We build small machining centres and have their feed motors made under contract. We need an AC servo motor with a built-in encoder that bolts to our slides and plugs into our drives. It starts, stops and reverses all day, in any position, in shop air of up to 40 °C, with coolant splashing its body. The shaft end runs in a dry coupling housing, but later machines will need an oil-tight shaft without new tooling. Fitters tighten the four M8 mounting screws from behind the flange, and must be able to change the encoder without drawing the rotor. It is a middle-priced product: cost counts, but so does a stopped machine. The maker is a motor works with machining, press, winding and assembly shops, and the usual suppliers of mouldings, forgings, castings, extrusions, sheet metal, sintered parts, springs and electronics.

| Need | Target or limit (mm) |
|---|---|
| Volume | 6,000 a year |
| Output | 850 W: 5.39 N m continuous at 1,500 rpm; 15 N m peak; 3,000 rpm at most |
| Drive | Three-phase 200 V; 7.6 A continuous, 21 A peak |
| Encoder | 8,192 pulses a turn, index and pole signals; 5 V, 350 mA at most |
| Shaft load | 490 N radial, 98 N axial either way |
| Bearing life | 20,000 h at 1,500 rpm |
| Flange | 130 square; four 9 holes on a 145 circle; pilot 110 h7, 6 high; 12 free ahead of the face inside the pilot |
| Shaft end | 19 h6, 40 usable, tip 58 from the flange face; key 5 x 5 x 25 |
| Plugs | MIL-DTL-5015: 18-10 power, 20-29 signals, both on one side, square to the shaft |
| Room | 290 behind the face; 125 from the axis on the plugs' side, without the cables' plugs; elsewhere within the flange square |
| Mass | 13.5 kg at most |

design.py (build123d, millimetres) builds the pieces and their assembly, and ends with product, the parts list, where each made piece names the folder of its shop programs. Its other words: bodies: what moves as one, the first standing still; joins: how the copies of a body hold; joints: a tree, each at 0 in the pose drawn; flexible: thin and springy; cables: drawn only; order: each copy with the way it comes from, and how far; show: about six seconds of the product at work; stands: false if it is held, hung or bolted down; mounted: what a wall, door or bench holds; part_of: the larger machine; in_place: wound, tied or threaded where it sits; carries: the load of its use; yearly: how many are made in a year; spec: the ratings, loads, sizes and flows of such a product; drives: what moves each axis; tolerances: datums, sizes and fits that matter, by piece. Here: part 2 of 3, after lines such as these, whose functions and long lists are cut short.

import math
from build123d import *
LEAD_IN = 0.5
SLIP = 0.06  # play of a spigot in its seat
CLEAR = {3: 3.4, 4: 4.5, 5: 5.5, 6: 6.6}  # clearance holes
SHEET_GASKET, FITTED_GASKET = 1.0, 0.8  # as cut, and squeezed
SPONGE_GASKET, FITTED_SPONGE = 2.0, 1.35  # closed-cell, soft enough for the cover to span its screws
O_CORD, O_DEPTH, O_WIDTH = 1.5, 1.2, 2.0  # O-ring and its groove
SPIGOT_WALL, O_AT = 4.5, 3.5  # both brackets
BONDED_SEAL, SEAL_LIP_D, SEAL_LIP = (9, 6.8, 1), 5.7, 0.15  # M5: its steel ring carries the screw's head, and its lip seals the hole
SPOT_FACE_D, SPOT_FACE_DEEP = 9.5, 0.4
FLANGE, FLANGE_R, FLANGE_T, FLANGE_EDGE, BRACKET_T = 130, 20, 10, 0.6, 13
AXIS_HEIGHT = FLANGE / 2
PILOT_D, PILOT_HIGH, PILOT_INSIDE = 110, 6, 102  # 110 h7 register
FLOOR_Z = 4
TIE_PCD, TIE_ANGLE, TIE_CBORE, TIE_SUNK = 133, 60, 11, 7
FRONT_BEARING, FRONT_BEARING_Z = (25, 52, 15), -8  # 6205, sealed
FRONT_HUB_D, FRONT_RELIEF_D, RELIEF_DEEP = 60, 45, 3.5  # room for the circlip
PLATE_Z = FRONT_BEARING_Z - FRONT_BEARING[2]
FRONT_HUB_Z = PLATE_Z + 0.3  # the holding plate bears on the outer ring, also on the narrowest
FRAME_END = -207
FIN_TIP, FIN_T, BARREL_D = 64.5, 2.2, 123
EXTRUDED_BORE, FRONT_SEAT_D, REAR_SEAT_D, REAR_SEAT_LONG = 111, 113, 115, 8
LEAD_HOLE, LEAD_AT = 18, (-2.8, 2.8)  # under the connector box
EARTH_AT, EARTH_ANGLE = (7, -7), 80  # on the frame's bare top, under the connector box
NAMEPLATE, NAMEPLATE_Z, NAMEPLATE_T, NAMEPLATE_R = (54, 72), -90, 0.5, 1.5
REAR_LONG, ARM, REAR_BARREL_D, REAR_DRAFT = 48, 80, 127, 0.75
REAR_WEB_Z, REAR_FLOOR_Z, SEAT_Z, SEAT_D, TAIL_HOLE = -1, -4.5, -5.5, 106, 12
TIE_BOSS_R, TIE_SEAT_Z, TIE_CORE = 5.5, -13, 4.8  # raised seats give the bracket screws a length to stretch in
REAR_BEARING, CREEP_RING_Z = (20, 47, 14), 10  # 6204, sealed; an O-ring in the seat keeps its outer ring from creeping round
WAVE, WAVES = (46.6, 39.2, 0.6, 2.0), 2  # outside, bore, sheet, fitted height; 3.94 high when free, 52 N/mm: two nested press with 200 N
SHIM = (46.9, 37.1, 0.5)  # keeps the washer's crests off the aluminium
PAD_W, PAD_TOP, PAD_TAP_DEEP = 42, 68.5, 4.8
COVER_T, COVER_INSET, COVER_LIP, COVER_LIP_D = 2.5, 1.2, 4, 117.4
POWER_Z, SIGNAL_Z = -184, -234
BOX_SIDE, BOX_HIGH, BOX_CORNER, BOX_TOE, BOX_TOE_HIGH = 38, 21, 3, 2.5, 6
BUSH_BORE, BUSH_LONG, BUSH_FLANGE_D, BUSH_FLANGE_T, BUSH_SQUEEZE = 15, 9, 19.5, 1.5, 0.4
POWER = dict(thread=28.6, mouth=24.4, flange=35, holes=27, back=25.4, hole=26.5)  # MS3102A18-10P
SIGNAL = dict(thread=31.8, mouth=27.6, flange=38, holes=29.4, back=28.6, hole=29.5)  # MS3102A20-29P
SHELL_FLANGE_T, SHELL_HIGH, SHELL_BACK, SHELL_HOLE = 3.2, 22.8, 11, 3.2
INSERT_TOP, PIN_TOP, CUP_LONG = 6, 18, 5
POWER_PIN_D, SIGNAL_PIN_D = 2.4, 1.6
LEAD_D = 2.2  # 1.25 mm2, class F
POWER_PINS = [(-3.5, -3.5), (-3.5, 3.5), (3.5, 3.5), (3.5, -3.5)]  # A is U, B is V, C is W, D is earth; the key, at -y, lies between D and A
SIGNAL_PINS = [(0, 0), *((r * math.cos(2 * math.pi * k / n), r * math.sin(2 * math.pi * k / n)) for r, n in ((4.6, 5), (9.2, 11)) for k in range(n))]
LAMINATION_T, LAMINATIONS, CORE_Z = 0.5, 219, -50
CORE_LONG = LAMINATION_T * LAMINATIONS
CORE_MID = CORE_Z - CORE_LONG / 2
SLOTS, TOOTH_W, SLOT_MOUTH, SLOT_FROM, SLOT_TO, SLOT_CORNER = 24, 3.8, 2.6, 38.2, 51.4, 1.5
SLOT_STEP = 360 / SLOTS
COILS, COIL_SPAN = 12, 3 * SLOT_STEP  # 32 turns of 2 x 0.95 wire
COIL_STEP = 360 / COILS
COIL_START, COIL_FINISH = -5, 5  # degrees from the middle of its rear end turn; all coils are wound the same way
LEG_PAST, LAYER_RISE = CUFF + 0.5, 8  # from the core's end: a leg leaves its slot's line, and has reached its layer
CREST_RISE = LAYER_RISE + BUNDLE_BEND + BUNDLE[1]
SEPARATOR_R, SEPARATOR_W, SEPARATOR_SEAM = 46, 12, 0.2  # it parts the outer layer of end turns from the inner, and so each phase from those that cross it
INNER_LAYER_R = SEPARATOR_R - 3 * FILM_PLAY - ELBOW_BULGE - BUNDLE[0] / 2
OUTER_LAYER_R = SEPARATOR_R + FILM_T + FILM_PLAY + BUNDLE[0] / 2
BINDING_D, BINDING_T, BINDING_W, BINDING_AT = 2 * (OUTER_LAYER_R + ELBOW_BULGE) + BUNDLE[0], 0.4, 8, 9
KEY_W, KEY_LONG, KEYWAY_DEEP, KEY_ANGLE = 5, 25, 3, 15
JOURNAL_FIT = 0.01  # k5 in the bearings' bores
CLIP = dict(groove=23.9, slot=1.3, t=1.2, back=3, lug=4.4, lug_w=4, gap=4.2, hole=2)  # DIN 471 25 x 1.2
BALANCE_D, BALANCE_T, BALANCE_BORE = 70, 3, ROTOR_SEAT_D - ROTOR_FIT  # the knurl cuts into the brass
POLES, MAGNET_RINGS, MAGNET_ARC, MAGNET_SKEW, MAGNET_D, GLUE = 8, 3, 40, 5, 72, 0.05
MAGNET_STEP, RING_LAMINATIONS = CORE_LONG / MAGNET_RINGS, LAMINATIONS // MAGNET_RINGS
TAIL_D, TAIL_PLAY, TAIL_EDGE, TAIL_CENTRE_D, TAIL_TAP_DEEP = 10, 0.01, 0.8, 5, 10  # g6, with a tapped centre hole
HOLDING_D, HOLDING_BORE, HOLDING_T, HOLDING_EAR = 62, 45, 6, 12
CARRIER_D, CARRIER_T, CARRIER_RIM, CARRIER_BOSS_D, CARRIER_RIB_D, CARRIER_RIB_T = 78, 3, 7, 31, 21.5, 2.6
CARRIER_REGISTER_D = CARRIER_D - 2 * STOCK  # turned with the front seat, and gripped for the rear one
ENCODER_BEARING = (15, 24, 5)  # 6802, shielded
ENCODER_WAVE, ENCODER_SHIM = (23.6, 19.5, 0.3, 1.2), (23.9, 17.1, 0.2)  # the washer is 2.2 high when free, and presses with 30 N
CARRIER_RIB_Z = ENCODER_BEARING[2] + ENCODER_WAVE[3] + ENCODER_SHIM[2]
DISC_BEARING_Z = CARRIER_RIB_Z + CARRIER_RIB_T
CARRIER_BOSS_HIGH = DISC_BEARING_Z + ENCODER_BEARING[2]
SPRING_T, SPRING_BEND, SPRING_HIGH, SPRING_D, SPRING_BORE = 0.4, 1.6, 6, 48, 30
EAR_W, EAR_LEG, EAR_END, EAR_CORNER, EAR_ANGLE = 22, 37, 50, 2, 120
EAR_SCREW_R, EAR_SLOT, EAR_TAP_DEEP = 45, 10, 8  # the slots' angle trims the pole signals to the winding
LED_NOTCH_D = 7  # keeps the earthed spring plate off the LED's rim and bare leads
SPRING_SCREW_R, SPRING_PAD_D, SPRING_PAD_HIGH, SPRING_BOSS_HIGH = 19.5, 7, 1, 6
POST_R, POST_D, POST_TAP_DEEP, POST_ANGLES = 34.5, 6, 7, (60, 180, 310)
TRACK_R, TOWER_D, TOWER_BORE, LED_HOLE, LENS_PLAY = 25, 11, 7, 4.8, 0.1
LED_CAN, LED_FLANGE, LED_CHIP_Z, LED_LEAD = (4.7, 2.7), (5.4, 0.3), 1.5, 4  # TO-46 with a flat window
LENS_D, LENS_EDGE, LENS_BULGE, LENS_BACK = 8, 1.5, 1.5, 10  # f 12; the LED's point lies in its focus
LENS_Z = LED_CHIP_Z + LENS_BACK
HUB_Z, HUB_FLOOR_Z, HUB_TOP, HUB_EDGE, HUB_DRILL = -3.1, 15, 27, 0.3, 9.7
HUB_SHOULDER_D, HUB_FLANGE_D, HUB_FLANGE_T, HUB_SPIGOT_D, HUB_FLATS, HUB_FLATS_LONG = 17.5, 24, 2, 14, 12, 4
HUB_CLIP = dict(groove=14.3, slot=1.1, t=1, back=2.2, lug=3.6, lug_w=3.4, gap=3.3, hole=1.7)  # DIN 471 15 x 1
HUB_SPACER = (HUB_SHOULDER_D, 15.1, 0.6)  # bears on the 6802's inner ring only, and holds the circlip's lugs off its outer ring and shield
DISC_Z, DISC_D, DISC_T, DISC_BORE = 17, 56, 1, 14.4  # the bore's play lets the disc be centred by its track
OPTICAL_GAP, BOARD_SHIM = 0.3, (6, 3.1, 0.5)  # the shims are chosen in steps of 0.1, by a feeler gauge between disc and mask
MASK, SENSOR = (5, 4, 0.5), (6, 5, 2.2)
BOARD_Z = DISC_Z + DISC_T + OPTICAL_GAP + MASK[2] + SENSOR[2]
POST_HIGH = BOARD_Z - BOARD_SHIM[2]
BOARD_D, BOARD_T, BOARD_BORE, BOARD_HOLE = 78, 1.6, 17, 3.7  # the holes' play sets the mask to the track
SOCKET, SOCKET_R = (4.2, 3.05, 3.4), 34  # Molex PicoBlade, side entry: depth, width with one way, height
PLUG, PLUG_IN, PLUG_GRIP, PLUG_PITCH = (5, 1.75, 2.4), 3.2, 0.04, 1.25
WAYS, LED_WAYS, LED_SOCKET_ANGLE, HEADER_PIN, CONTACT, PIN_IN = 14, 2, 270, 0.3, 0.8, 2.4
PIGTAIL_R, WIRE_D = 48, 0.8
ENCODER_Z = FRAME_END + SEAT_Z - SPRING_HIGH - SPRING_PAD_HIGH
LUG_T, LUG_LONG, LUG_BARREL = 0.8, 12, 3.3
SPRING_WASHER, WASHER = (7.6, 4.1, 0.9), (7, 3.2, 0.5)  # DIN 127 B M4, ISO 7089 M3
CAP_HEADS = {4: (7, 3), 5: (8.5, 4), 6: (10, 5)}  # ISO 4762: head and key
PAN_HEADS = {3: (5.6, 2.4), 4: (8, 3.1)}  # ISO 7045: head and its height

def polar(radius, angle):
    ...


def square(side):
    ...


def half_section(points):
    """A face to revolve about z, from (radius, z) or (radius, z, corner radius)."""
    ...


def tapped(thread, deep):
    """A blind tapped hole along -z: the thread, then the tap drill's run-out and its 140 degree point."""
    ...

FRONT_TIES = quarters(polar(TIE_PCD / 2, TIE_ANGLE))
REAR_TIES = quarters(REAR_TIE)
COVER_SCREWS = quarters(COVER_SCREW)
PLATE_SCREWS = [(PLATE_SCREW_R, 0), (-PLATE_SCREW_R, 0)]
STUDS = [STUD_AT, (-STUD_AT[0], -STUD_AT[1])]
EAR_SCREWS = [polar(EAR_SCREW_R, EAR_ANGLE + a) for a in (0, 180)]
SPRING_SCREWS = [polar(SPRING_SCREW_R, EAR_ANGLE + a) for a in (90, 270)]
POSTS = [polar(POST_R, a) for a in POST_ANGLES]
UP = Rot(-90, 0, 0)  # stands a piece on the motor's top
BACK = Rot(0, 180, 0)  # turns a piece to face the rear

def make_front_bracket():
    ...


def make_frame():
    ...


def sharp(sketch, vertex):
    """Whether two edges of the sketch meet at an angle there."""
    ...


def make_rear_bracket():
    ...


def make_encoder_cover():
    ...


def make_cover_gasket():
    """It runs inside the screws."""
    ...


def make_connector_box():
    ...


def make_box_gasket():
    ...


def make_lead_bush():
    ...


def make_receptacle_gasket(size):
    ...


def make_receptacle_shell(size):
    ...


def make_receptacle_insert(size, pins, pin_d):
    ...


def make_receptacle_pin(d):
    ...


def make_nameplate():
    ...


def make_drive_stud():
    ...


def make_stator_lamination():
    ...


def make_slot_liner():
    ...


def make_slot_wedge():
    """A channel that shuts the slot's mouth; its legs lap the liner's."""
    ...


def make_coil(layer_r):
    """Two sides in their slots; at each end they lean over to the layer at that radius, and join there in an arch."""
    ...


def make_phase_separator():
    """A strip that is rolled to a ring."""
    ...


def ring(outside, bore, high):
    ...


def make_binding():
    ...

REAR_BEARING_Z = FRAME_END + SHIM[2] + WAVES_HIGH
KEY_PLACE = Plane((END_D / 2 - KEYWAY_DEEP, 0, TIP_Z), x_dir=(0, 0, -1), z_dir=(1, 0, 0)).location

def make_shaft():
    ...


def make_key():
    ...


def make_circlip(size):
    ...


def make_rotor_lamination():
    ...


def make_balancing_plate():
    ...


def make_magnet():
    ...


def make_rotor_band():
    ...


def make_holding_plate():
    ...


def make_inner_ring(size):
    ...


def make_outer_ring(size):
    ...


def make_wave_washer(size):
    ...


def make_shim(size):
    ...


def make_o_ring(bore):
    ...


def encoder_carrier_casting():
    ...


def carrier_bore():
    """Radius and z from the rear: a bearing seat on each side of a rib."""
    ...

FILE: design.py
def make_encoder_carrier():
    with BuildPart() as carrier:
        add(encoder_carrier_casting())
        split(bisect_by=Plane.XY.offset(POST_HIGH), keep=Keep.BOTTOM)
        revolve(half_section([(0, CARRIER_BOSS_HIGH), *carrier_bore(), (0, 0)]), Axis.Z, mode=Mode.SUBTRACT)
        add(ring(CARRIER_D + 1, CARRIER_REGISTER_D, CARRIER_T), mode=Mode.SUBTRACT)
        with Locations((0, -TRACK_R, LENS_Z + LENS_EDGE)):
            CounterBoreHole(TOWER_BORE / 2, (LENS_D + LENS_PLAY) / 2, LENS_EDGE, LENS_Z + LENS_EDGE - CARRIER_T)
            Hole(LED_HOLE / 2)
        with Locations(*[(x, y, POST_HIGH) for x, y in POSTS]):
            add(tapped(3, POST_TAP_DEEP), mode=Mode.SUBTRACT)
        with Locations(*SPRING_SCREWS):
            Hole(3 / 2)
    return carrier.part


def spring_outline(reach):
    """The spring plate's ring with its two arms, which reach that far. Two notches let it clear the LED either way round."""
    with BuildSketch() as outline:
        Circle(SPRING_D / 2)
        Rectangle(2 * reach, EAR_W)
        with Locations(*[Rot(0, 0, turn - EAR_ANGLE) * Pos(0, -TRACK_R) for turn in (0, 180)]):
            Circle(LED_NOTCH_D / 2, mode=Mode.SUBTRACT)
        fillet([v for v in outline.vertices() if abs(v.X) < EAR_LEG and sharp(outline.sketch, v)], 3)
    return outline.sketch


def ear_slot():
    with BuildSketch() as slot:
        SlotArc(Edge.make_circle(EAR_SCREW_R, start_angle=-EAR_SLOT / 2, end_angle=EAR_SLOT / 2), CLEAR[3])
    return slot.sketch


def make_encoder_spring():
    """Stiff about the axis, soft along and across it: the feet stand on z = 0, and the carrier is screwed to the ring a quarter turn from them."""
    t, r, top = SPRING_T, SPRING_BEND, SPRING_HIGH
    half = [(EAR_LEG + t, top, r + t), (EAR_LEG + t, t, r), (EAR_END, t), (EAR_END, 0), (EAR_LEG, 0, r + t), (EAR_LEG, top - t, r)]
    with BuildSketch() as plan:
        add(spring_outline(EAR_END))
        fillet([v for v in plan.vertices() if abs(v.X) > EAR_LEG], EAR_CORNER)
        Circle(SPRING_BORE / 2, mode=Mode.SUBTRACT)
        with GridLocations(0, 2 * SPRING_SCREW_R, 1, 2):
            Circle(CLEAR[3] / 2, mode=Mode.SUBTRACT)
        with PolarLocations(0, 2):
            add(ear_slot(), mode=Mode.SUBTRACT)
    with BuildPart() as spring:
        extrude(half_section([*half, *[(-x, *rest) for x, *rest in half[::-1]]]), amount=SPRING_D, both=True)
        extrude(plan.sketch, amount=top + 1, both=True, mode=Mode.INTERSECT)
    return spring.part


def hub_profile():
    """Radius and z of the outside, from the front end: journal, shoulder, the disc's seat, spigot."""
    journal, shoulder, flange, spigot, c = (ENCODER_BEARING[0] + JOURNAL_FIT) / 2, HUB_SHOULDER_D / 2, HUB_FLANGE_D / 2, HUB_SPIGOT_D / 2, HUB_EDGE
    under = DISC_Z - HUB_FLANGE_T
    return [(journal - c, HUB_Z), (journal, HUB_Z + c), (journal, CARRIER_BOSS_HIGH), (shoulder, CARRIER_BOSS_HIGH), (shoulder, under), (flange, under),
            (flange, DISC_Z), (spigot, DISC_Z), (spigot, HUB_TOP - c), (spigot - c, HUB_TOP)]


HUB_CLIP_Z = -HUB_SPACER[2] - HUB_CLIP["t"] - HUB_CLIP["slot"] / 2 + HUB_CLIP["t"] / 2  # where the circlip's groove starts


def make_encoder_hub():
    bore, drilled, through, root, c = TAIL_D / 2, HUB_DRILL / 2, CLEAR[4] / 2, HUB_CLIP["groove"] / 2, HUB_EDGE
    reamed_z, groove_end = HUB_FLOOR_Z - LEAD_IN, HUB_CLIP_Z + HUB_CLIP["slot"]
    with BuildPart() as hub:
        revolve(half_section([*hub_profile(), (through, HUB_TOP), (through, HUB_FLOOR_Z), (drilled, HUB_FLOOR_Z), (drilled, reamed_z), (bore, reamed_z),
                              (bore, HUB_Z + c), (bore + c, HUB_Z)]), Axis.Z)
        revolve(half_section([(root, HUB_CLIP_Z), (root + 1, HUB_CLIP_Z), (root + 1, groove_end), (root, groove_end)]), Axis.Z, mode=Mode.SUBTRACT)
        with BuildSketch(Plane.XY.offset(HUB_TOP)):  # flats for a spanner
            Circle(HUB_SPIGOT_D)
            Rectangle(HUB_FLATS, 2 * HUB_SPIGOT_D, mode=Mode.SUBTRACT)
        extrude(amount=-HUB_FLATS_LONG, mode=Mode.SUBTRACT)
    return hub.part


def make_hub_spacer():
    return ring(*HUB_SPACER)


def make_code_disc():
    return ring(DISC_D, DISC_BORE, DISC_T)


def block(size):
    with BuildPart() as piece:
        Box(*size, align=(Align.CENTER, Align.CENTER, Align.MIN))
    return piece.part


def make_led():
    can, high, flange, flange_t = LED_CAN[0] / 2, LED_CAN[1], LED_FLANGE[0] / 2, LED_FLANGE[1]
    with BuildPart() as led:
        revolve(half_section([(0, -flange_t), (flange, -flange_t), (flange, 0), (can, 0), (can, high, 0.4), (0, high)]), Axis.Z)
        with GridLocations(2.5, 0, 2, 1):
            Cylinder(0.25, LED_LEAD, align=(Align.CENTER, Align.CENTER, Align.MAX))
    return led.part


def make_lens():
    with BuildPart() as lens:
        with BuildSketch(Plane.XZ):
            with BuildLine():
                TangentArc((0, LENS_EDGE + LENS_BULGE), (LENS_D / 2, LENS_EDGE), tangent=(1, 0))
                Polyline((LENS_D / 2, LENS_EDGE), (LENS_D / 2, 0), (0, 0), (0, LENS_EDGE + LENS_BULGE))
            make_face()
        revolve(axis=Axis.Z)
    return lens.part


def make_encoder_board():
    with BuildPart() as board:
        with BuildSketch():
            Circle(BOARD_D / 2)
            Circle(BOARD_BORE / 2, mode=Mode.SUBTRACT)
            with Locations(*POSTS):
                Circle(BOARD_HOLE / 2, mode=Mode.SUBTRACT)
        extrude(amount=BOARD_T)
    return board.part


def way_places(ways):
    return [PLUG_PITCH * (k - (ways - 1) / 2) for k in range(ways)]


def widened(size, ways):
    return size[0], size[1] + (ways - 1) * PLUG_PITCH, size[2]


def make_socket(ways):
    wide = widened(PLUG, ways)[1]
    with BuildPart() as socket:
        add(block(widened(SOCKET, ways)))
        with Locations((SOCKET[0] / 2, 0, SOCKET[2] / 2)):
            Box(2 * PLUG_IN, wide - PLUG_GRIP, PLUG[2] - PLUG_GRIP, mode=Mode.SUBTRACT)
            with Locations((0, wide / 4, SOCKET[2] / 2)):  # slot for the plug's key
                Box(2 * PLUG_IN, 1.2, SOCKET[2] / 2, mode=Mode.SUBTRACT)
        with Locations(*[(0, y, SOCKET[2] / 2) for y in way_places(ways)]):
            Box(SOCKET[0], HEADER_PIN, HEADER_PIN, mode=Mode.SUBTRACT)
    return socket.part


def make_socket_pin():
    """From its foot on the board's pad, up behind the housing and forward into the plug."""
    t, back, tip, top = HEADER_PIN, -SOCKET[0] / 2, SOCKET[0] / 2 - PLUG_IN + PIN_IN, (SOCKET[2] + HEADER_PIN) / 2
    with BuildPart() as pin:
        with BuildSketch(Plane.XZ):
            Polygon((back - 1.4, 0), (back, 0), (back, top - t), (tip, top - t), (tip, top), (back - t, top), (back - t, t), (back - 1.4, t), align=None)
        extrude(amount=t / 2, both=True)
    return pin.part


def make_plug(ways):
    size = widened(PLUG, ways)
    with BuildPart() as plug:
        Box(*size, align=(Align.MIN, Align.CENTER, Align.CENTER))
        with Locations((0, size[1] / 4, PLUG[2] / 2)):  # key
            Box(PLUG[0], 1, 1, align=(Align.MIN, Align.CENTER, Align.CENTER))
        with Locations(*[(0, y, 0) for y in way_places(ways)]):
            Box(2 * PLUG[0], CONTACT, CONTACT, mode=Mode.SUBTRACT)
    return plug.part


def make_plug_contact():
    with BuildPart() as contact:
        Box(PLUG[0], CONTACT, CONTACT, align=(Align.MIN, Align.CENTER, Align.CENTER))
        Box(2 * PIN_IN + 0.6, HEADER_PIN + 0.1, HEADER_PIN - 0.02, mode=Mode.SUBTRACT)
    return contact.part


def make_earth_lug():
    with BuildPart() as lug:
        with BuildSketch():
            Circle(4)
            Rectangle(LUG_LONG - 4, 2.8, align=(Align.MIN, Align.CENTER))
            Circle(4.3 / 2, mode=Mode.SUBTRACT)
        extrude(amount=LUG_T)
        with BuildSketch(Plane.YZ.offset(LUG_LONG)):
            with Locations((0, LUG_BARREL / 2)):
                Circle(LUG_BARREL / 2)
        extrude(amount=-5)
    return lug.part


def make_spring_washer():
    outside, _, thick = SPRING_WASHER
    with BuildPart() as washer:
        add(ring(*SPRING_WASHER))
        with Locations(Location((outside / 2, 0, thick / 2), (30, 0, 0))):
            Box(outside / 2, 0.3, 4 * thick, mode=Mode.SUBTRACT)
    return washer.part


def make_seal_ring():
    return ring(*BONDED_SEAL)


def make_seal_lip():
    r, web, t = SEAL_LIP_D / 2, BONDED_SEAL[1] / 2 - 0.01, BONDED_SEAL[2]
    lower = [(r, 0.3 * t), (r + 0.25 * (web - r), -SEAL_LIP), (r + 0.5 * (web - r), -SEAL_LIP), (web, 0)]
    with BuildPart() as lip:
        revolve(half_section([*lower, *[(x, t - z) for x, z in lower[::-1]]]), Axis.Z)
    return lip.part


def make_cap_screw(d, long):
    head, key = CAP_HEADS[d]
    r, tip = d / 2, 0.12 * d
    with BuildPart() as screw:
        revolve(half_section([(0, -long), (r - tip, -long), (r, tip - long), (r, 0), (head / 2, 0), (head / 2, 0.9 * d), (0.45 * head, d), (0, d)]), Axis.Z)
        with BuildSketch(Plane.XY.offset(d)):
            RegularPolygon(key / 2, 6, major_radius=False)
        extrude(amount=-0.55 * d, mode=Mode.SUBTRACT)
    return screw.part


def make_pan_screw(d, long):
    head, high = PAN_HEADS[d]
    r, tip_r, tip_long = d / 2, 0.38 * d, 0.12 * d
    with BuildPart() as screw:
        revolve(half_section([(0, -long), (tip_r, -long), (r, tip_long - long), (r, 0), (head / 2, 0), (head / 2, high, 0.55 * high), (0, high)]), Axis.Z)
        with BuildSketch(Plane.XY.offset(high)):
            Rectangle(0.5 * head, 0.12 * head)
            Rectangle(0.12 * head, 0.5 * head)
        extrude(amount=-0.55 * high, mode=Mode.SUBTRACT)
    return screw.part


# ---------------------------------------------------------------- places
MOTOR = Plane((0, 0, AXIS_HEIGHT), x_dir=(1, 0, 0), z_dir=(0, -1, 0)).location
ROTOR = MOTOR * Rot(0, 0, KEY_ANGLE)
CORE = MOTOR * Pos(0, 0, CORE_MID)
REAR = MOTOR * Pos(0, 0, FRAME_END)
COVER = REAR * Pos(0, 0, -REAR_LONG - FITTED_SPONGE)
ENCODER = MOTOR * Pos(0, 0, ENCODER_Z) * BACK
SPRING_PLACE = ENCODER * Pos(0, 0, -SPRING_HIGH - SPRING_PAD_HIGH)
BOARD_TOP = ENCODER * Pos(0, 0, BOARD_Z + BOARD_T)
SOCKET_PLACE, LED_SOCKET_PLACE = (BOARD_TOP * Rot(0, 0, angle) * Pos(SOCKET_R, 0) for angle in (0, LED_SOCKET_ANGLE))
PLUG_PLACE, LED_PLUG_PLACE = (place * Pos(SOCKET[0] / 2 - PLUG_IN, 0, SOCKET[2] / 2) for place in (SOCKET_PLACE, LED_SOCKET_PLACE))
BOX = MOTOR * Pos(0, FIN_TIP, POWER_Z) * UP
EARTH_LUG = BOX * Pos(*EARTH_AT) * Rot(0, 0, EARTH_ANGLE)
POWER_PLACE = BOX * Pos(0, 0, BOX_HIGH + FITTED_GASKET)
SIGNAL_PLACE = MOTOR * Pos(0, PAD_TOP + FITTED_GASKET, SIGNAL_Z) * UP
PLATE_PLACE = MOTOR * Pos(0, FIN_TIP, NAMEPLATE_Z) * UP
UNDER = Pos(0, 0, -(SHEET_GASKET + FITTED_GASKET) / 2)  # a gasket below that face
SEAL_PLACES = [*(MOTOR * Pos(x, y, FLOOR_Z - SPOT_FACE_DEEP) for x, y in PLATE_SCREWS), *(REAR * Pos(x, y, TIE_SEAT_Z) * BACK for x, y in REAR_TIES)]
ON_SEAL = Pos(0, 0, BONDED_SEAL[2])
SLOT_PLACES = [CORE * Rot(0, 0, SLOT_STEP * (k + 0.5)) for k in range(SLOTS)]

if __name__ == "__main__":
    stator_lamination, rotor_lamination, balancing_plate = make_stator_lamination(), make_rotor_lamination(), make_balancing_plate()
    liner, wedge, binding, magnet = make_slot_liner(), make_slot_wedge(), make_binding(), make_magnet()
    outer_coil, inner_coil, separator = make_coil(OUTER_LAYER_R), make_coil(INNER_LAYER_R), make_phase_separator()
    power_pin, signal_pin, stud = make_receptacle_pin(POWER_PIN_D), make_receptacle_pin(SIGNAL_PIN_D), make_drive_stud()
    flange_screw, plate_screw, bracket_screw = make_cap_screw(6, 20), make_cap_screw(5, 35), make_cap_screw(5, 25)
    cover_screw, box_screw, short_screw = make_pan_screw(4, 12), make_pan_screw(3, 30), make_pan_screw(3, 8)
    seal_ring, seal_lip, wave_washer, washer, board_shim = make_seal_ring(), make_seal_lip(), make_wave_washer(WAVE), make_shim(WASHER), make_shim(BOARD_SHIM)
    small_inner, small_outer, socket_pin, plug_contact = make_inner_ring(ENCODER_BEARING), make_outer_ring(ENCODER_BEARING), make_socket_pin(), make_plug_contact()
    assembly = Compound(children=[
        MOTOR * Pos(0, 0, -BRACKET_T) * make_frame(),  # Frame-1
        MOTOR * make_front_bracket(),  # Front bracket-1
        REAR * make_rear_bracket(),  # Rear bracket-1
        COVER * make_encoder_cover(),  # Encoder cover-1
        COVER * Pos(0, 0, (FITTED_SPONGE - SPONGE_GASKET) / 2) * make_cover_gasket(),  # Cover gasket-1
        *[MOTOR * Pos(x, y, -TIE_SUNK) * flange_screw for x, y in FRONT_TIES],  # Flange screw, thread lock
        *[place * seal_ring for place in SEAL_PLACES],  # Bonded seal ring
        *[place * seal_lip for place in SEAL_PLACES],  # Bonded seal lip
        *[place * ON_SEAL * bracket_screw for place in SEAL_PLACES[2:]],  # Bracket screw, thread lock
        *[COVER * Pos(x, y, -COVER_T) * BACK * cover_screw for x, y in COVER_SCREWS],  # Cover screw, thread lock
        MOTOR * Pos(0, 0, -BRACKET_T - O_AT) * make_o_ring(FRONT_SEAT_D - 2 * O_CORD),  # Front O-ring-1
        REAR * Pos(0, 0, O_AT) * make_o_ring(REAR_SEAT_D - 2 * O_CORD),  # Rear O-ring-1
        PLATE_PLACE * make_nameplate(),  # Nameplate-1
        *[PLATE_PLACE * Pos(x, y, NAMEPLATE_T) * stud for x, y in STUDS],  # Drive stud
        *[MOTOR * Pos(0, 0, CORE_Z - k * LAMINATION_T) * stator_lamination for k in range(LAMINATIONS)],  # Stator lamination
        *[place * liner for place in SLOT_PLACES],  # Slot liner
        *[place * wedge for place in SLOT_PLACES],  # Slot wedge
        *[CORE * Rot(0, 0, COIL_STEP * k) * outer_coil for k in range(0, COILS, 2)],  # Outer stator coil
        *[CORE * Rot(0, 0, COIL_STEP * k) * inner_coil for k in range(1, COILS, 2)],  # Inner stator coil
        *[CORE * turn * Pos(0, 0, CORE_LONG / 2 + LAYER_RISE) * Rot(0, 0, 270) * separator for turn in (Pos(), BACK)],  # Phase separator
        *[CORE * turn * Pos(0, 0, CORE_LONG / 2 + BINDING_AT) * binding for turn in (Pos(), BACK)],  # End turn binding
        ROTOR * make_shaft(),  # Shaft-1
        ROTOR * KEY_PLACE * make_key(),  # Key-1
        *[ROTOR * Pos(0, 0, CORE_Z - (k + 1) * LAMINATION_T) * Rot(0, 0, MAGNET_SKEW * (k // RING_LAMINATIONS)) * rotor_lamination for k in range(LAMINATIONS)],  # Rotor lamination
        *[ROTOR * Pos(0, 0, z) * balancing_plate for z in (CORE_Z, CORE_Z - CORE_LONG - BALANCE_T)],  # Balancing plate
        *[ROTOR * Pos(0, 0, CORE_Z - (n + 0.5) * MAGNET_STEP) * Rot(0, 0, 360 / POLES * k + MAGNET_SKEW * n) * magnet for n in range(MAGNET_RINGS) for k in range(POLES)],  # Magnet
        ROTOR * Pos(0, 0, CORE_Z - CORE_LONG) * make_rotor_band(),  # Rotor band-1
        MOTOR * Pos(0, 0, PLATE_Z) * make_inner_ring(FRONT_BEARING),  # Front bearing inner ring-1
        MOTOR * Pos(0, 0, PLATE_Z) * make_outer_ring(FRONT_BEARING),  # Front bearing outer ring-1
        ROTOR * Pos(0, 0, FRONT_BEARING_Z) * make_circlip(CLIP),  # Shaft circlip-1
        MOTOR * Pos(0, 0, REAR_BEARING_Z) * make_inner_ring(REAR_BEARING),  # Rear bearing inner ring-1
        MOTOR * Pos(0, 0, REAR_BEARING_Z) * make_outer_ring(REAR_BEARING),  # Rear bearing outer ring-1
        REAR * make_shim(SHIM),  # Bearing shim-1
        *[REAR * Pos(0, 0, SHIM[2] + k * WAVE[2]) * wave_washer for k in range(WAVES)],  # Wave washer
        REAR * Pos(0, 0, CREEP_RING_Z) * make_o_ring(REAR_BEARING[1]),  # Bearing O-ring-1
        MOTOR * Pos(0, 0, PLATE_Z - HOLDING_T) * make_holding_plate(),  # Holding plate-1
        *[place * ON_SEAL * plate_screw for place in SEAL_PLACES[:2]],  # Plate screw, thread lock
        EARTH_LUG * make_earth_lug(),  # Earth lug-1
        EARTH_LUG * Pos(0, 0, LUG_T) * make_spring_washer(),  # Earth washer-1
        EARTH_LUG * Pos(0, 0, LUG_T + SPRING_WASHER[2]) * make_pan_screw(4, 8),  # Earth screw-1
        BOX * Pos(*LEAD_AT) * make_lead_bush(),  # Lead bush-1
        BOX * Pos(0, 0, FITTED_GASKET) * UNDER * make_box_gasket(),  # Box gasket-1
        BOX * make_connector_box(),  # Connector box-1
        POWER_PLACE * UNDER * make_receptacle_gasket(POWER),  # Power receptacle gasket-1
        POWER_PLACE * make_receptacle_shell(POWER),  # Power receptacle shell-1
        POWER_PLACE * make_receptacle_insert(POWER, POWER_PINS, POWER_PIN_D),  # Power receptacle insert-1
        *[POWER_PLACE * Pos(x, y) * power_pin for x, y in POWER_PINS],  # Power pin
        *[POWER_PLACE * Pos(x, y, SHELL_FLANGE_T) * box_screw for x, y in square(POWER["holes"])],  # Box screw, thread lock
        SIGNAL_PLACE * UNDER * make_receptacle_gasket(SIGNAL),  # Signal receptacle gasket-1
        SIGNAL_PLACE * make_receptacle_shell(SIGNAL),  # Signal receptacle shell-1
        SIGNAL_PLACE * make_receptacle_insert(SIGNAL, SIGNAL_PINS, SIGNAL_PIN_D),  # Signal receptacle insert-1
        *[SIGNAL_PLACE * Pos(x, y) * signal_pin for x, y in SIGNAL_PINS],  # Signal pin
        *[SIGNAL_PLACE * Pos(x, y, SHELL_FLANGE_T) * short_screw for x, y in square(SIGNAL["holes"])],  # Receptacle screw, thread lock
        ENCODER * make_encoder_carrier(),  # Encoder carrier-1

        SPRING_PLACE * Rot(0, 0, EAR_ANGLE) * make_encoder_spring(),  # Encoder spring plate-1
        *[SPRING_PLACE * Pos(x, y, SPRING_HIGH - SPRING_T) * BACK * short_screw for x, y in SPRING_SCREWS],  # Carrier screw, thread lock
        *[SPRING_PLACE * Pos(x, y, SPRING_T) * washer for x, y in EAR_SCREWS],  # Foot washer
        *[SPRING_PLACE * Pos(x, y, SPRING_T + WASHER[2]) * short_screw for x, y in EAR_SCREWS],  # Foot screw, thread lock
        *[ENCODER * Pos(0, 0, z) * small_inner for z in (0, DISC_BEARING_Z)],  # Encoder bearing inner ring
        *[ENCODER * Pos(0, 0, z) * small_outer for z in (0, DISC_BEARING_Z)],  # Encoder bearing outer ring
        ENCODER * Pos(0, 0, ENCODER_BEARING[2]) * make_wave_washer(ENCODER_WAVE),  # Encoder wave washer-1
        ENCODER * Pos(0, 0, CARRIER_RIB_Z - ENCODER_SHIM[2]) * make_shim(ENCODER_SHIM),  # Encoder shim-1
        ENCODER * Pos(0, 0, -HUB_SPACER[2]) * make_hub_spacer(),  # Hub spacer-1
        ENCODER * Pos(0, 0, -HUB_SPACER[2] - HUB_CLIP["t"]) * make_circlip(HUB_CLIP),  # Hub circlip-1
        ENCODER * Pos(0, -TRACK_R) * make_led(),  # Encoder LED-1
        ENCODER * Pos(0, -TRACK_R, LENS_Z) * make_lens(),  # Collimator lens-1
        ENCODER * make_encoder_hub(),  # Encoder hub-1
        ENCODER * Pos(0, 0, HUB_TOP) * make_cap_screw(4, 20),  # Hub screw, thread lock-1
        ENCODER * Pos(0, 0, DISC_Z) * make_code_disc(),  # Code disc-1
        ENCODER * Pos(0, -TRACK_R, BOARD_Z - SENSOR[2] - MASK[2]) * block(MASK),  # Encoder mask-1
        ENCODER * Pos(0, -TRACK_R, BOARD_Z - SENSOR[2]) * block(SENSOR),  # Sensor array-1
        ENCODER * Pos(0, 0, BOARD_Z) * make_encoder_board(),  # Encoder board-1
        *[ENCODER * Pos(x, y, POST_HIGH) * board_shim for x, y in POSTS],  # Board shim
        *[BOARD_TOP * Pos(x, y) * short_screw for x, y in POSTS],  # Board screw, thread lock
        SOCKET_PLACE * make_socket(WAYS),  # Board socket-1
        *[SOCKET_PLACE * Pos(0, y) * socket_pin for y in way_places(WAYS)],  # Socket pin
        PLUG_PLACE * make_plug(WAYS),  # Pigtail plug-1
        *[PLUG_PLACE * Pos(0, y) * plug_contact for y in way_places(WAYS)],  # Plug contact
        LED_SOCKET_PLACE * make_socket(LED_WAYS),  # LED socket-1
        *[LED_SOCKET_PLACE * Pos(0, y) * socket_pin for y in way_places(LED_WAYS)],  # LED socket pin
        LED_PLUG_PLACE * make_plug(LED_WAYS),  # LED plug-1
        *[LED_PLUG_PLACE * Pos(0, y) * plug_contact for y in way_places(LED_WAYS)],  # LED plug contact
    ])


def copies(name, count):
    return [f"{name}-{k + 1}" for k in range(count)]


def one_by_one(names, way, travel):
    return [{"put": [name], "from": way, "travel": travel} for name in names]


def outward(angle):
    x, z = polar(1, angle)
    return [x, 0, z]


def waypoint(place, point, heading):
    """A point of a cable and its heading there, given in that place's coordinates."""
    at = (place * Pos(*point)).position
    way = ((place * Pos(*(Vector(point) + Vector(heading)))).position - at).normalized()
    return ["stator", [round(v, 2) for v in at], [round(v, 3) for v in way]]


def cable(d, finish, *points):
    return {"d": d, "finish": finish, "through": list(points)}


def layer_r(coil):
    return INNER_LAYER_R if coil % 2 else OUTER_LAYER_R


def round_axis(radius, angle, behind, sense=1):
    """That far behind the crests of the rear end turns, heading round the axis."""
    return waypoint(MOTOR, (*polar(radius, angle), CREST_Z - behind), (*polar(sense, angle + 90), 0))


def on_crest(coil, aside, sense=1):
    """On that coil's rear end turn, so many degrees from its middle."""
    return round_axis(layer_r(coil), COIL_STEP * coil + aside, LINK_D / 2, sense)


def coil_link(coil, to, onto):
    """From a coil's finish, over the separator's edge, onto that end of another coil; the links of the three phases lie side by side."""
    start, end = COIL_STEP * coil, COIL_STEP * to
    between = [round_axis(SEPARATOR_R + 2.2 * (coil % 3 - 1), angle, 4.6) for angle in range(round(start + COIL_STEP), round(end), round(COIL_STEP))]
    middle = round_axis(SEPARATOR_R, (start + COIL_FINISH + end + onto) / 2, 3.5)
    return cable(LINK_D, "#c9b27c plastic", on_crest(coil, COIL_FINISH), *(between or [middle]), on_crest(to, onto))


def on_cup(pin):
    return waypoint(POWER_PLACE, (*POWER_PINS[pin], -SHELL_BACK - CUP_LONG), (0, 0, 1))


def power_lead(colour, coil, sense, behind, pin):
    """Round a loop behind the end turns, which lets the receptacle lift out for soldering, and up through the bush to its pin."""
    def loop(radius, angle, heading):
        return waypoint(MOTOR, (*polar(radius, 90 + sense * angle), CREST_Z - behind), (*polar(1, 90 + sense * (angle + heading)), 0))
    return cable(LEAD_D, f"{colour} plastic", on_crest(coil, COIL_START, sense), loop(52, LOOP_ANGLE - 5, 90), loop(45, LOOP_ANGLE + 9, 180), loop(38, LOOP_ANGLE - 5, 270),
                 loop(39, 22, 270), waypoint(BOX, (*POWER_PINS[pin], -BUSH_LONG - 1), (0, 0, 1)), on_cup(pin))


def lacing(angle):
    """Round the slack loops and both layers of end turns, and through between two legs."""
    def point(radius, z, out, up):
        return waypoint(MOTOR, (*polar(radius, angle), z), (*polar(out, angle), up))
    return cable(0.8, "beige plastic", point(SEPARATOR_R, CORE_END - LEG_PAST - 1, 1, 0), point(55.2, CREST_Z + 6, 0, -1), point(54, CREST_Z - 9, -0.2, -1), point(45, CREST_Z - 13, -1, 0),
                 point(36.3, CREST_Z - 9, 0, 1), point(37.8, CREST_Z + 6, 0, 1), point(SEPARATOR_R - 1, CORE_END - LEG_PAST - 1, 1, 0))


def earth_lead():
    """From its lug once round the box's floor, which lets the receptacle lift out, to pin D."""
    turn = [waypoint(BOX, (*polar(12, angle), 3.5), (*polar(1, angle + 90), 0)) for angle in (90, 150, 210)]
    return cable(LEAD_D, "green plastic", waypoint(EARTH_LUG, (LUG_LONG, 0, LUG_BARREL / 2), (1, 0, 0)), *turn,
                 waypoint(POWER_PLACE, (*POWER_PINS[3], -SHELL_BACK - CUP_LONG), (0.6, 0.6, 0.5)))


def led_wire(colour, way):
    """From the LED's lead, under the carrier and round its rim, to its way of the plug."""
    y = way_places(LED_WAYS)[way]
    return cable(WIRE_D, f"{colour} plastic", waypoint(ENCODER, (2 * y, -TRACK_R, 1 - LED_LEAD), (0, -1, 0)), waypoint(ENCODER, (y, 1 - CARRIER_D / 2, 1 - LED_LEAD), (0, -1, 0)),
                 waypoint(ENCODER, (y, -PIGTAIL_R, BOARD_Z / 2), (0, 0, 1)), waypoint(LED_PLUG_PLACE, (PLUG[0], y, 0), (-1, 0, 0)))


def pigtail_wire(k):
    """From its pin of the signal receptacle, in a bundle round the board's rim, to its way of the plug."""
    aside, over = (1.1 * WIRE_D * (n - 1.5) for n in divmod(k, 4))
    bundle = [waypoint(BOARD_TOP, (*polar(PIGTAIL_R - aside, a), 3 + over), (*polar(1, a - 90), 0)) for a in (60, 30)]
    return cable(WIRE_D, f"{PIGTAIL[k]} plastic", waypoint(SIGNAL_PLACE, (*SIGNAL_PINS[-1 - k], -SHELL_BACK - CUP_LONG), (0, 0, -1)), *bundle,
                 waypoint(PLUG_PLACE, (PLUG[0], way_places(WAYS)[k], 0), (-1, 0, 0)))


PIGTAIL = [*(c for colour in ("blue", "yellow", "#7a3fa0", "orange", "brown", "grey") for c in (colour, "white")), "red", "black"]  # six pairs, 5 V, 0 V
FRONT, REARWARD, ABOVE = [0, -1, 0], [0, 1, 0], [0, 0, 1]
STATOR_STACK, ROTOR_STACK = copies("Stator lamination", LAMINATIONS), copies("Rotor lamination", LAMINATIONS)
LINERS, WEDGES, MAGNETS = copies("Slot liner", SLOTS), copies("Slot wedge", SLOTS), copies("Magnet", POLES * MAGNET_RINGS)
WINDING = [f"{'Inner' if k % 2 else 'Outer'} stator coil-{k // 2 + 1}" for k in range(COILS)]
SEALS = [list(pair) for pair in zip(copies("Bonded seal ring", len(SEAL_PLACES)), copies("Bonded seal lip", len(SEAL_PLACES)))]
ENCODER_BEARINGS = [list(pair) for pair in zip(copies("Encoder bearing inner ring", 2), copies("Encoder bearing outer ring", 2))]
CORE_END = CORE_Z - CORE_LONG
CREST_Z, LINK_D, LOOP_ANGLE = CORE_END - CREST_RISE, 1.8, 60
BLACK = "black paint"
K5 = [0.002 - JOURNAL_FIT, 0.011 - JOURNAL_FIT]  # about a journal as it is drawn
POWER_NAME = "box receptacle MS3102A18-10P, 4 pins, 500 V 23 A"
SIGNAL_NAME = "box receptacle MS3102A20-29P, 17 pins, 500 V 13 A"
SOCKET_NAME = "Molex PicoBlade header 53261-1471, 14 ways, 1 A"
PLUG_NAME = "Molex PicoBlade plug 51021-1400, 14 ways, keyed, friction lock, 1 A"
LED_SOCKET_NAME = "Molex PicoBlade header 53261-0271, 2 ways, 1 A"
LED_PLUG_NAME = "Molex PicoBlade plug 51021-0200, 2 ways, keyed, friction lock, 1 A"
SEAL_NAME = "bonded seal M5, 5.7 x 9 x 1, nitrile, 400 bar"
WIRE_NAME = "enamelled copper winding wire 2 x 0.95, class F, 32 turns"


def coil_in(slot):
    """The coil that has a side in that slot."""
    return WINDING[((slot + 2) // 2 if slot % 2 == 0 else slot // 2) % COILS]


product = {
    "name": "AC servo motor with optical encoder, 850 W",
    "yearly": 6000,
    "part_of": "machine tool feed axis",
    "stands": False,
    "mounted": ["Front bracket-1"],
    "pieces": {
        "Frame": {"folder": "frame", "material": "aluminium 6063-T6", "finish": BLACK},
        "Front bracket": {"folder": "front_bracket", "material": "aluminium A356", "finish": "aluminium"},
        "Rear bracket": {"folder": "rear_bracket", "material": "aluminium A380", "finish": BLACK},
        "Encoder cover": {"folder": "encoder_cover", "material": "aluminium A380", "finish": BLACK},
        "Connector box": {"folder": "connector_box", "material": "aluminium A380", "finish": BLACK},
        "Cover gasket": {"folder": "cover_gasket", "material": "foam", "finish": "black rubber"},
        "Box gasket": {"folder": "box_gasket", "material": "rubber NBR", "finish": "black rubber"},
        "Nameplate": {"folder": "nameplate", "material": "aluminium 1050-H14", "finish": "aluminium"},
        "Stator lamination": {"folder": "stator_lamination", "material": "electrical steel M400-50A", "finish": "steel"},
        "Slot liner": {"folder": "slot_liner", "material": "PET", "finish": "white plastic"},
        "Slot wedge": {"folder": "slot_wedge", "material": "PET", "finish": "white plastic"},
        "Phase separator": {"folder": "phase_separator", "material": "PET", "finish": "white plastic"},
        "Shaft": {"folder": "shaft", "material": "steel C45", "finish": "steel"},
        "Rotor lamination": {"folder": "rotor_lamination", "material": "electrical steel M400-50A", "finish": "steel"},
        "Balancing plate": {"folder": "balancing_plate", "material": "brass C260", "finish": "brass"},
        "Holding plate": {"folder": "holding_plate", "material": "structural steel S355", "finish": "zinc steel"},
        "Encoder carrier": {"folder": "encoder_carrier", "material": "aluminium A380", "finish": "aluminium"},
        "Encoder spring plate": {"folder": "encoder_spring", "material": "stainless spring steel 301", "finish": "stainless steel", "flexible": True},
        "Encoder hub": {"folder": "encoder_hub", "material": "brass C360", "finish": "brass"},
        "Hub spacer": {"folder": "hub_spacer", "material": "stainless spring steel 301", "finish": "stainless steel"},
        "Encoder board": {"folder": "encoder_board", "material": "FR4", "finish": "green"},
        # The wire and the tapes are bought by the reel; the maker winds coils, bindings and band from them
        "Outer stator coil": {"bought": WIRE_NAME, "material": "copper", "finish": "copper", "grams": 140},
        "Inner stator coil": {"bought": WIRE_NAME, "material": "copper", "finish": "copper", "grams": 135},
        "End turn binding": {"bought": "glass binding tape 8 x 0.4", "material": "glass fibre tape", "finish": "beige plastic", "grams": 2},
        "Magnet": {"bought": "ferrite arc magnet 72 x 58 x 36, 40 degrees, parallel oriented, Br 0.44 T, HcJ 360 kA/m", "material": "ferrite", "finish": "dark grey", "grams": 28},
        "Rotor band": {"bought": "glass banding tape with epoxy", "material": "glass fibre tape", "finish": "#c9b27c plastic", "grams": 17},
        "Key": {"bought": "parallel key DIN6885 5 x 5 x 25, one end round", "material": "steel C45", "finish": "steel", "grams": 4.8},
        "Front bearing inner ring": {"bought": "BEARING 6205"},
        "Front bearing outer ring": {"bought": "BEARING 6205"},
        "Shaft circlip": {"bought": "shaft circlip DIN 471 25 x 1.2, groove 23.9 x 1.3", "material": "spring steel", "finish": "blackened spring steel", "grams": 1.8},
        "Rear bearing inner ring": {"bought": "BEARING 6204"},
        "Rear bearing outer ring": {"bought": "BEARING 6204"},
        "Wave washer": {"bought": "wave spring washer for bearing 6204, 46.6 x 39.2 x 0.6, 90 N", "material": "spring steel", "finish": "bright steel", "grams": 2.3, "flexible": True},
        "Bearing shim": {"bought": "shim ring DIN 988 37 x 47 x 0.5", "material": "steel", "finish": "bright steel", "grams": 2.5},
        "Bearing O-ring": {"bought": "ORING 47x1.5", "material": "rubber FKM"},
        "Front O-ring": {"bought": "ORING 110x1.5", "material": "rubber NBR"},
        "Rear O-ring": {"bought": "ORING 112x1.5", "material": "rubber NBR"},
        "Flange screw, thread lock": {"bought": "ISO4762 M6x20", "finish": "blackened steel"},
        "Plate screw, thread lock": {"bought": "ISO4762 M5x35", "finish": "blackened steel"},
        "Bracket screw, thread lock": {"bought": "ISO4762 M5x25", "finish": "blackened steel"},
        "Bonded seal ring": {"bought": SEAL_NAME, "material": "zinc steel", "finish": "blackened steel", "grams": 0.21},
        "Bonded seal lip": {"bought": SEAL_NAME, "material": "rubber", "finish": "black rubber", "grams": 0.015},
        "Cover screw, thread lock": {"bought": "ISO7045 M4x12"},
        "Earth washer": {"bought": "spring lock washer M4, DIN 127 B, 4.1 x 7.6 x 0.9", "material": "spring steel", "finish": "zinc steel", "grams": 0.18},
        "Earth screw": {"bought": "ISO7045 M4x8"},
        "Box screw, thread lock": {"bought": "ISO7045 M3x30"},
        "Receptacle screw, thread lock": {"bought": "ISO7045 M3x8"},
        "Carrier screw, thread lock": {"bought": "ISO7045 M3x8"},
        "Board screw, thread lock": {"bought": "ISO7045 M3x8"},
        "Foot screw, thread lock": {"bought": "ISO7045 M3x8"},
        "Foot washer": {"bought": "ISO7089 M3"},
        "Hub screw, thread lock": {"bought": "ISO4762 M4x20"},
        "Encoder bearing inner ring": {"bought": "BEARING 6802"},
        "Encoder bearing outer ring": {"bought": "BEARING 6802"},
        "Encoder wave washer": {"bought": "wave spring washer for bearing 6802, 23.6 x 19.5 x 0.3, 30 N", "material": "spring steel", "finish": "bright steel", "grams": 0.33, "flexible": True},
        "Encoder shim": {"bought": "shim ring DIN 988 17 x 24 x 0.2", "material": "steel", "finish": "bright steel", "grams": 0.35},
        "Hub circlip": {"bought": "shaft circlip DIN 471 15 x 1, groove 14.3 x 1.1", "material": "spring steel", "finish": "blackened spring steel", "grams": 0.72},
        "Board shim": {"bought": "shim ring DIN 988 3 x 6 x 0.5", "material": "steel", "finish": "bright steel", "grams": 0.08},
        "Drive stud": {"bought": "grooved drive stud with round head ISO 8746 2 x 5", "material": "steel", "finish": "zinc steel", "grams": 0.2},
        "Earth lug": {"bought": "crimp ring terminal M4, bare, 0.5-1.5 mm2", "material": "copper, tinned", "finish": "tin", "grams": 0.6},
        "Lead bush": {"bought": "silicone sleeve grommet for an 18 mm hole, 15 bore, 9 long", "material": "silicone", "finish": "black rubber", "grams": 1.1},
        "Power receptacle shell": {"bought": POWER_NAME, "material": "aluminium", "finish": "#55564c paint", "grams": 20},
        "Power receptacle insert": {"bought": POWER_NAME, "material": "phenolic", "finish": "black plastic", "grams": 9},
        "Power pin": {"bought": POWER_NAME, "material": "brass", "finish": "silver", "grams": 1.4},
        "Signal receptacle shell": {"bought": SIGNAL_NAME, "material": "aluminium", "finish": "#45443c paint", "grams": 23},
        "Signal receptacle insert": {"bought": SIGNAL_NAME, "material": "phenolic", "finish": "black plastic", "grams": 11},
        "Signal pin": {"bought": SIGNAL_NAME, "material": "brass", "finish": "silver", "grams": 0.6},
        "Power receptacle gasket": {"bought": "flange gasket MS52000, shell 18", "material": "rubber CR", "finish": "black rubber", "grams": 0.8},
        "Signal receptacle gasket": {"bought": "flange gasket MS52000, shell 20", "material": "rubber CR", "finish": "black rubber", "grams": 0.9},
        "Code disc": {"bought": "encoder code disc, chrome on glass, 56 x 14.4 x 1, 2048 lines, index and pole tracks", "material": "glass", "finish": "clear", "grams": 5.8},
        "Encoder mask": {"bought": "encoder reticle, chrome on glass, 5 x 4 x 0.5", "material": "glass", "finish": "clear", "grams": 0.03},
        "Sensor array": {"bought": "optical encoder sensor, phased array with 4-fold interpolation to 8192 pulses, six channels, 5 V", "material": "epoxy", "finish": "dark grey plastic", "grams": 0.1},
        "Encoder LED": {"bought": "point source infrared LED for encoders, 850 nm, 0.15 mm spot, TO-46 with flat window, 50 mA", "material": "steel", "finish": "nickel", "grams": 0.3},
        "Collimator lens": {"bought": "singlet lens 8 mm, plano-convex, f 12 mm, glass", "material": "glass", "finish": "clear glass", "grams": 0.29},
        "Board socket": {"bought": SOCKET_NAME, "material": "PA9T", "finish": "beige plastic", "grams": 0.2},
        "Socket pin": {"bought": SOCKET_NAME, "material": "phosphor bronze", "finish": "tin", "grams": 0.005},
        "Pigtail plug": {"bought": PLUG_NAME, "material": "PBT", "finish": "white plastic", "grams": 0.25},
        "Plug contact": {"bought": PLUG_NAME, "material": "phosphor bronze", "finish": "tin", "grams": 0.02},
        "LED socket": {"bought": LED_SOCKET_NAME, "material": "PA9T", "finish": "beige plastic", "grams": 0.05},
        "LED socket pin": {"bought": LED_SOCKET_NAME, "material": "phosphor bronze", "finish": "tin", "grams": 0.005},
        "LED plug": {"bought": LED_PLUG_NAME, "material": "PBT", "finish": "white plastic", "grams": 0.04},
        "LED plug contact": {"bought": LED_PLUG_NAME, "material": "phosphor bronze", "finish": "tin", "grams": 0.02},
    },
    "bodies": {
        "stator": [],
        "rotor": ["Shaft-1", "Key-1", *ROTOR_STACK, *copies("Balancing plate", 2), *MAGNETS, "Rotor band-1", "Front bearing inner ring-1",
                  "Shaft circlip-1", "Rear bearing inner ring-1", "Encoder hub-1", "Hub screw, thread lock-1", "Code disc-1", "Hub spacer-1", "Hub circlip-1",
                  *copies("Encoder bearing inner ring", 2)],
    },
    "joins": [
        *[[name, "Frame-1", "press"] for name in STATOR_STACK],  # shrunk into the warmed frame
        *[[a, b, "weld"] for a, b in zip(STATOR_STACK, STATOR_STACK[1:])],  # TIG seams along the grooves
        *[[name, coil_in(k), "glue"] for names in (LINERS, WEDGES) for k, name in enumerate(names)],  # impregnating varnish
        *[[name, STATOR_STACK[0], "glue"] for name in LINERS],  # the varnish holds each liner along the whole core
        *[[name, WINDING[0], "glue"] for name in copies("Phase separator", 2)],  # and each separator to all twelve coils
        *[[name, WINDING[0], "tie"] for name in copies("End turn binding", 2)],  # each binding goes round all the coils
        *[[name, "Shaft-1", "press"] for name in (*ROTOR_STACK, *copies("Balancing plate", 2), "Front bearing inner ring-1", "Rear bearing inner ring-1", "Key-1")],
        *[[name, ROTOR_STACK[math.ceil((k // POLES + 0.5) * RING_LAMINATIONS)], "glue"] for k, name in enumerate(MAGNETS)],
        ["Rotor band-1", MAGNETS[POLES], "glue"],
        *[[name, "Frame-1", "press"] for name in copies("Drive stud", 2)],
        ["Shaft circlip-1", "Shaft-1", "snap"],
        ["Lead bush-1", "Frame-1", "press"],
        ["Code disc-1", "Encoder hub-1", "glue"],
        *[[inner, "Encoder hub-1", "press"] for inner, _ in ENCODER_BEARINGS],
        ["Hub circlip-1", "Encoder hub-1", "snap"],
        ["Encoder LED-1", "Encoder carrier-1", "glue"],
        ["Collimator lens-1", "Encoder carrier-1", "glue"],
        ["Encoder mask-1", "Sensor array-1", "glue"],
        ["Sensor array-1", "Encoder board-1", "solder"],
        *[[name, "Encoder board-1", "solder"] for name in ("Board socket-1", *copies("Socket pin", WAYS), "LED socket-1", *copies("LED socket pin", LED_WAYS))],
        *[[plug, socket, "press"] for plug, socket in (("Pigtail plug-1", "Board socket-1"), ("LED plug-1", "LED socket-1"))],  # a friction lock that fingers pull apart
    ],
    "joints": [{"name": "shaft", "type": "hinge", "on": "stator", "moves": "rotor", "at": [0, 0, AXIS_HEIGHT], "axis": FRONT}],
    # With the magnets at 100 C, 128 turns a phase give 5.7 N m at 7.6 A and 15.7 at 21 A, less 0.15 for iron and friction; the copper loses 120 W.
    "drives": [{"joint": "shaft", "by": [WINDING[0], MAGNETS[POLES]], "rated": 5.39, "peak": 15, "speed": 18000, "brake": False}],
    "carries": [{"on": ["Shaft-1"], "newtons": 490}],
    # Power: 200 V three-phase from the servo drive, 7.6 A rated and 21 A at peak, on pins A, B and C of the power receptacle; pin D is earth.
    # Encoder: 5 V, 350 mA at most, from the drive, and the pairs A, B, Z, U, V, W back to it, by the signal receptacle and the pigtail.
    # The LED takes 20 mA from the encoder board. Fuses, overload trip and stop circuit are the cabinet's: a contactor ahead of the drive.
    "cables": [
        power_lead("red", 4, 1, 7, 0),  # U
        power_lead("white", 3, 1, 10, 1),  # V
        power_lead("blue", 2, -1, 9, 2),  # W
        earth_lead(),
        *[coil_link(k, k + 3, COIL_START) for k in range(2, 11)],  # four coils in series, by sleeved links
        *[coil_link(k, k + 1, COIL_FINISH) for k in (11, 12)],  # the star point joins the finishes of the three last coils
        *[lacing(90 + sense * LOOP_ANGLE) for sense in (1, -1)],
        *[pigtail_wire(k) for k in range(WAYS)],
        led_wire("red", 1),
        led_wire("black", 0),
    ],
    "order": [
        {"group": "stator", "steps": [
            {"put": [STATOR_STACK[0]]},
            *one_by_one(STATOR_STACK[1:], REARWARD, 1),
            {"put": LINERS, "from": REARWARD, "travel": 120},
            # The coils are wound on formers; a machine draws in each layer with its wedges at one stroke, and then forms its end turns
            {"put": WEDGES, "from": REARWARD, "travel": 120},
            {"put": WINDING[::2], "in_place": "wound"},
            {"put": ["Phase separator-1"], "from": FRONT, "travel": 15},
            {"put": ["Phase separator-2"], "from": REARWARD, "travel": 15},
            {"put": WINDING[1::2], "in_place": "wound"},
            {"put": copies("End turn binding", 2), "in_place": "wound"}]},
        {"group": "front end", "steps": [{"put": ["Front bracket-1"]}, {"put": ["Front O-ring-1"], "from": REARWARD, "travel": 10}]},
        # One stack for each ring of magnets, made up to height within half a lamination; the press's nest holds it by its pips, and steps on by the skew from the shaft's keyway
        *[{"group": f"rotor stack {n + 1}", "steps": [{"put": [ROTOR_STACK[k]]}, *one_by_one(ROTOR_STACK[k + 1:k + RING_LAMINATIONS], REARWARD, 1)]}
          for n, k in enumerate(range(0, LAMINATIONS, RING_LAMINATIONS))],
        {"group": "rotor", "steps": [
            {"put": ["Shaft-1"]},
            *one_by_one(["Balancing plate-1", *(f"@rotor stack {n + 1}" for n in range(MAGNET_RINGS)), "Balancing plate-2"], REARWARD, 190),
            # The magnets go on unmagnetised, between the pips; the banded rotor is magnetised in a fixture of eight poles
            *[{"put": [name], "from": outward(KEY_ANGLE + MAGNET_ARC / 2 + 360 / POLES * k + MAGNET_SKEW * (k // POLES)), "travel": 15} for k, name in enumerate(MAGNETS)],
            {"put": ["Rotor band-1"], "in_place": "wound"},  # then the rotor is balanced by drilling its plates, whose holes are left out
            {"put": ["Rear bearing inner ring-1", "Rear bearing outer ring-1"], "from": REARWARD, "travel": 50},
            {"put": ["Holding plate-1"], "from": FRONT, "travel": 85},
            {"put": ["Front bearing inner ring-1", "Front bearing outer ring-1"], "from": FRONT, "travel": 85},
            {"put": ["Shaft circlip-1"], "from": FRONT, "travel": 70},
            {"put": ["@front end"], "from": FRONT, "travel": 85},
            *[{"put": seal, "from": FRONT, "travel": 10} for seal in SEALS[:2]],
            {"put": copies("Plate screw, thread lock", 2), "from": FRONT, "travel": 35}]},  # 2.5 N m
        {"group": "rear end", "steps": [
            {"put": ["Rear bracket-1"]},
            *one_by_one(["Rear O-ring-1", "Bearing shim-1", *copies("Wave washer", WAVES), "Bearing O-ring-1"], FRONT, 20)]},
        {"group": "hub", "steps": [{"put": ["Encoder hub-1"]}, {"put": ENCODER_BEARINGS[1], "from": FRONT, "travel": 20}]},
        {"group": "board", "steps": [
            {"put": ["Encoder board-1"]},
            {"put": ["Board socket-1", *copies("Socket pin", WAYS)], "from": REARWARD, "travel": 5},
            {"put": ["LED socket-1", *copies("LED socket pin", LED_WAYS)], "from": REARWARD, "travel": 5},
            *one_by_one(["Sensor array-1", "Encoder mask-1"], FRONT, 5)]},
        {"group": "encoder", "steps": [
            {"put": ["Encoder carrier-1"]},
            *one_by_one(["Encoder LED-1", "Encoder shim-1", "Encoder wave washer-1"], FRONT, 10),
            *one_by_one(["Collimator lens-1", "@hub"], REARWARD, 25),
            {"put": ENCODER_BEARINGS[0], "from": FRONT, "travel": 10},
            *one_by_one(["Hub spacer-1", "Hub circlip-1"], FRONT, 5),
            # The hub is turned in its bearings under a microscope, and the disc is pushed until its track runs true within 0.01; then the glue is cured
            {"put": ["Code disc-1"], "from": REARWARD, "travel": 15},
            {"put": copies("Board shim", 3), "from": REARWARD, "travel": 5},
            {"put": ["@board"], "from": REARWARD, "travel": 15},
            {"put": copies("Board screw, thread lock", 3), "from": REARWARD, "travel": 10},
            {"put": ["LED plug-1", *copies("LED plug contact", LED_WAYS)], "from": [0, 0, -1], "travel": 6},
            {"put": ["Encoder spring plate-1"], "from": FRONT, "travel": 10},
            {"put": copies("Carrier screw, thread lock", 2), "from": FRONT, "travel": 15}]},
        {"put": ["Frame-1"]},
        {"put": ["@stator"], "from": REARWARD, "travel": 185},
        # The power leads are led through and soldered while the frame is open and empty; their slack is drawn back from behind, and laced to the end turns
        *one_by_one(["Lead bush-1", "Earth lug-1", "Earth washer-1", "Earth screw-1", "Box gasket-1", "Connector box-1", "Power receptacle gasket-1"], ABOVE, 12),
        {"put": ["Power receptacle shell-1", "Power receptacle insert-1", *copies("Power pin", len(POWER_PINS))], "from": ABOVE, "travel": 25},
        {"put": copies("Box screw, thread lock", 4), "from": ABOVE, "travel": 35},
        {"put": ["@rotor"], "from": FRONT, "travel": 230},
        {"put": copies("Flange screw, thread lock", 4), "from": FRONT, "travel": 30},
        {"put": ["@rear end"], "from": REARWARD, "travel": 50},
        *[{"put": seal, "from": REARWARD, "travel": 40} for seal in SEALS[2:]],
        {"put": copies("Bracket screw, thread lock", 4), "from": REARWARD, "travel": 60},  # 4 N m
        {"put": ["@encoder"], "from": REARWARD, "travel": 50},
        {"put": copies("Foot washer", 2), "from": REARWARD, "travel": 50},
        {"put": copies("Foot screw, thread lock", 2), "from": REARWARD, "travel": 55},
        # Direct current holds the rotor at a pole; the hub is turned by its flats to the edge of signal U, and its screw is drawn to 2.5 N m
        {"put": ["Hub screw, thread lock-1"], "from": REARWARD, "travel": 30},
        {"put": ["Signal receptacle gasket-1"], "from": ABOVE, "travel": 10},
        {"put": ["Signal receptacle shell-1", "Signal receptacle insert-1", *copies("Signal pin", len(SIGNAL_PINS))], "from": ABOVE, "travel": 25},
        {"put": copies("Receptacle screw, thread lock", 4), "from": ABOVE, "travel": 30},
        {"put": ["Pigtail plug-1", *copies("Plug contact", WAYS)], "path": [[-5, 0, 0], [0, 25, 0]]},
        *one_by_one(["Cover gasket-1", "Encoder cover-1"], REARWARD, 10),
        {"put": copies("Cover screw, thread lock", 4), "from": REARWARD, "travel": 15},
        {"put": ["Nameplate-1"], "from": ABOVE, "travel": 5},
        {"put": copies("Drive stud", 2), "from": ABOVE, "travel": 10},
        {"put": ["Key-1"], "from": outward(KEY_ANGLE), "travel": 10},
    ],

    "show": [{"move": {"shaft": 90}, "seconds": 0.8}, {"move": {"shaft": 180}, "seconds": 0.8}, {"move": {"shaft": 1260}, "seconds": 2.4},
             {"move": {"shaft": 0}, "seconds": 2}],
    "spec": {"grams": 12000,
             "volts": 200, "watts": 850, "rpm": 3000,  # the watts are the shaft's; it takes about 1000
             "ambient": 75,  # the air under the encoder cover at rated load, in a shop at 40
             "size": [FLANGE, 320, 174], "mates": [["Front bracket-1", "PCD 145"]],
             "loads": [{"joint": "shaft", "newton_metres": 15}, {"on": "Shaft-1", "newtons": 98, "way": REARWARD}]},
    "tolerances": {
        "Front bracket": {"general": "ISO 2768-mK", "datums": [[FLANGE / 2 - 3, 0, 0], [PILOT_D / 2, 0, PILOT_HIGH / 2]], "features": [
            {"at": [PILOT_D / 2, 0, PILOT_HIGH / 2], "size": "h7"},
            {"at": [FRONT_BEARING[1] / 2, 0, FRONT_BEARING_Z - 5], "size": "H7", "position": 0.04, "ra": 0.8},
            *[{"at": [(FRONT_SEAT_D - SLIP) / 2, 0, side * O_WIDTH - BRACKET_T - O_AT], "size": "h7", "position": 0.04} for side in (1, -1)],
            *[{"at": at, "place": 0.05} for at in ([FRONT_BEARING[1] / 2 - 1, 0, FRONT_BEARING_Z], [0, FRONT_HUB_D / 2 - 1, FRONT_HUB_Z], [FLANGE / 2 - 3, 0, -BRACKET_T])]]},
        "Rear bracket": {"general": "ISO 2768-mK", "datums": [[FLANGE / 2 - 3, 0, 0], [(REAR_SEAT_D - SLIP) / 2, 0, 1]], "features": [
            *[{"at": [(REAR_SEAT_D - SLIP) / 2, 0, O_AT + side * O_WIDTH], "size": "h7"} for side in (1, -1)],
            *[{"at": [REAR_BEARING[1] / 2, 0, CREEP_RING_Z + side * 4], "size": "H6", "position": 0.02, "ra": 0.8} for side in (1, -1)],
            *[{"at": at, "place": 0.05} for at in ([REAR_BEARING[1] / 2 - 2, 0, 0], [EAR_SCREW_R, 0, SEAT_Z])]]},
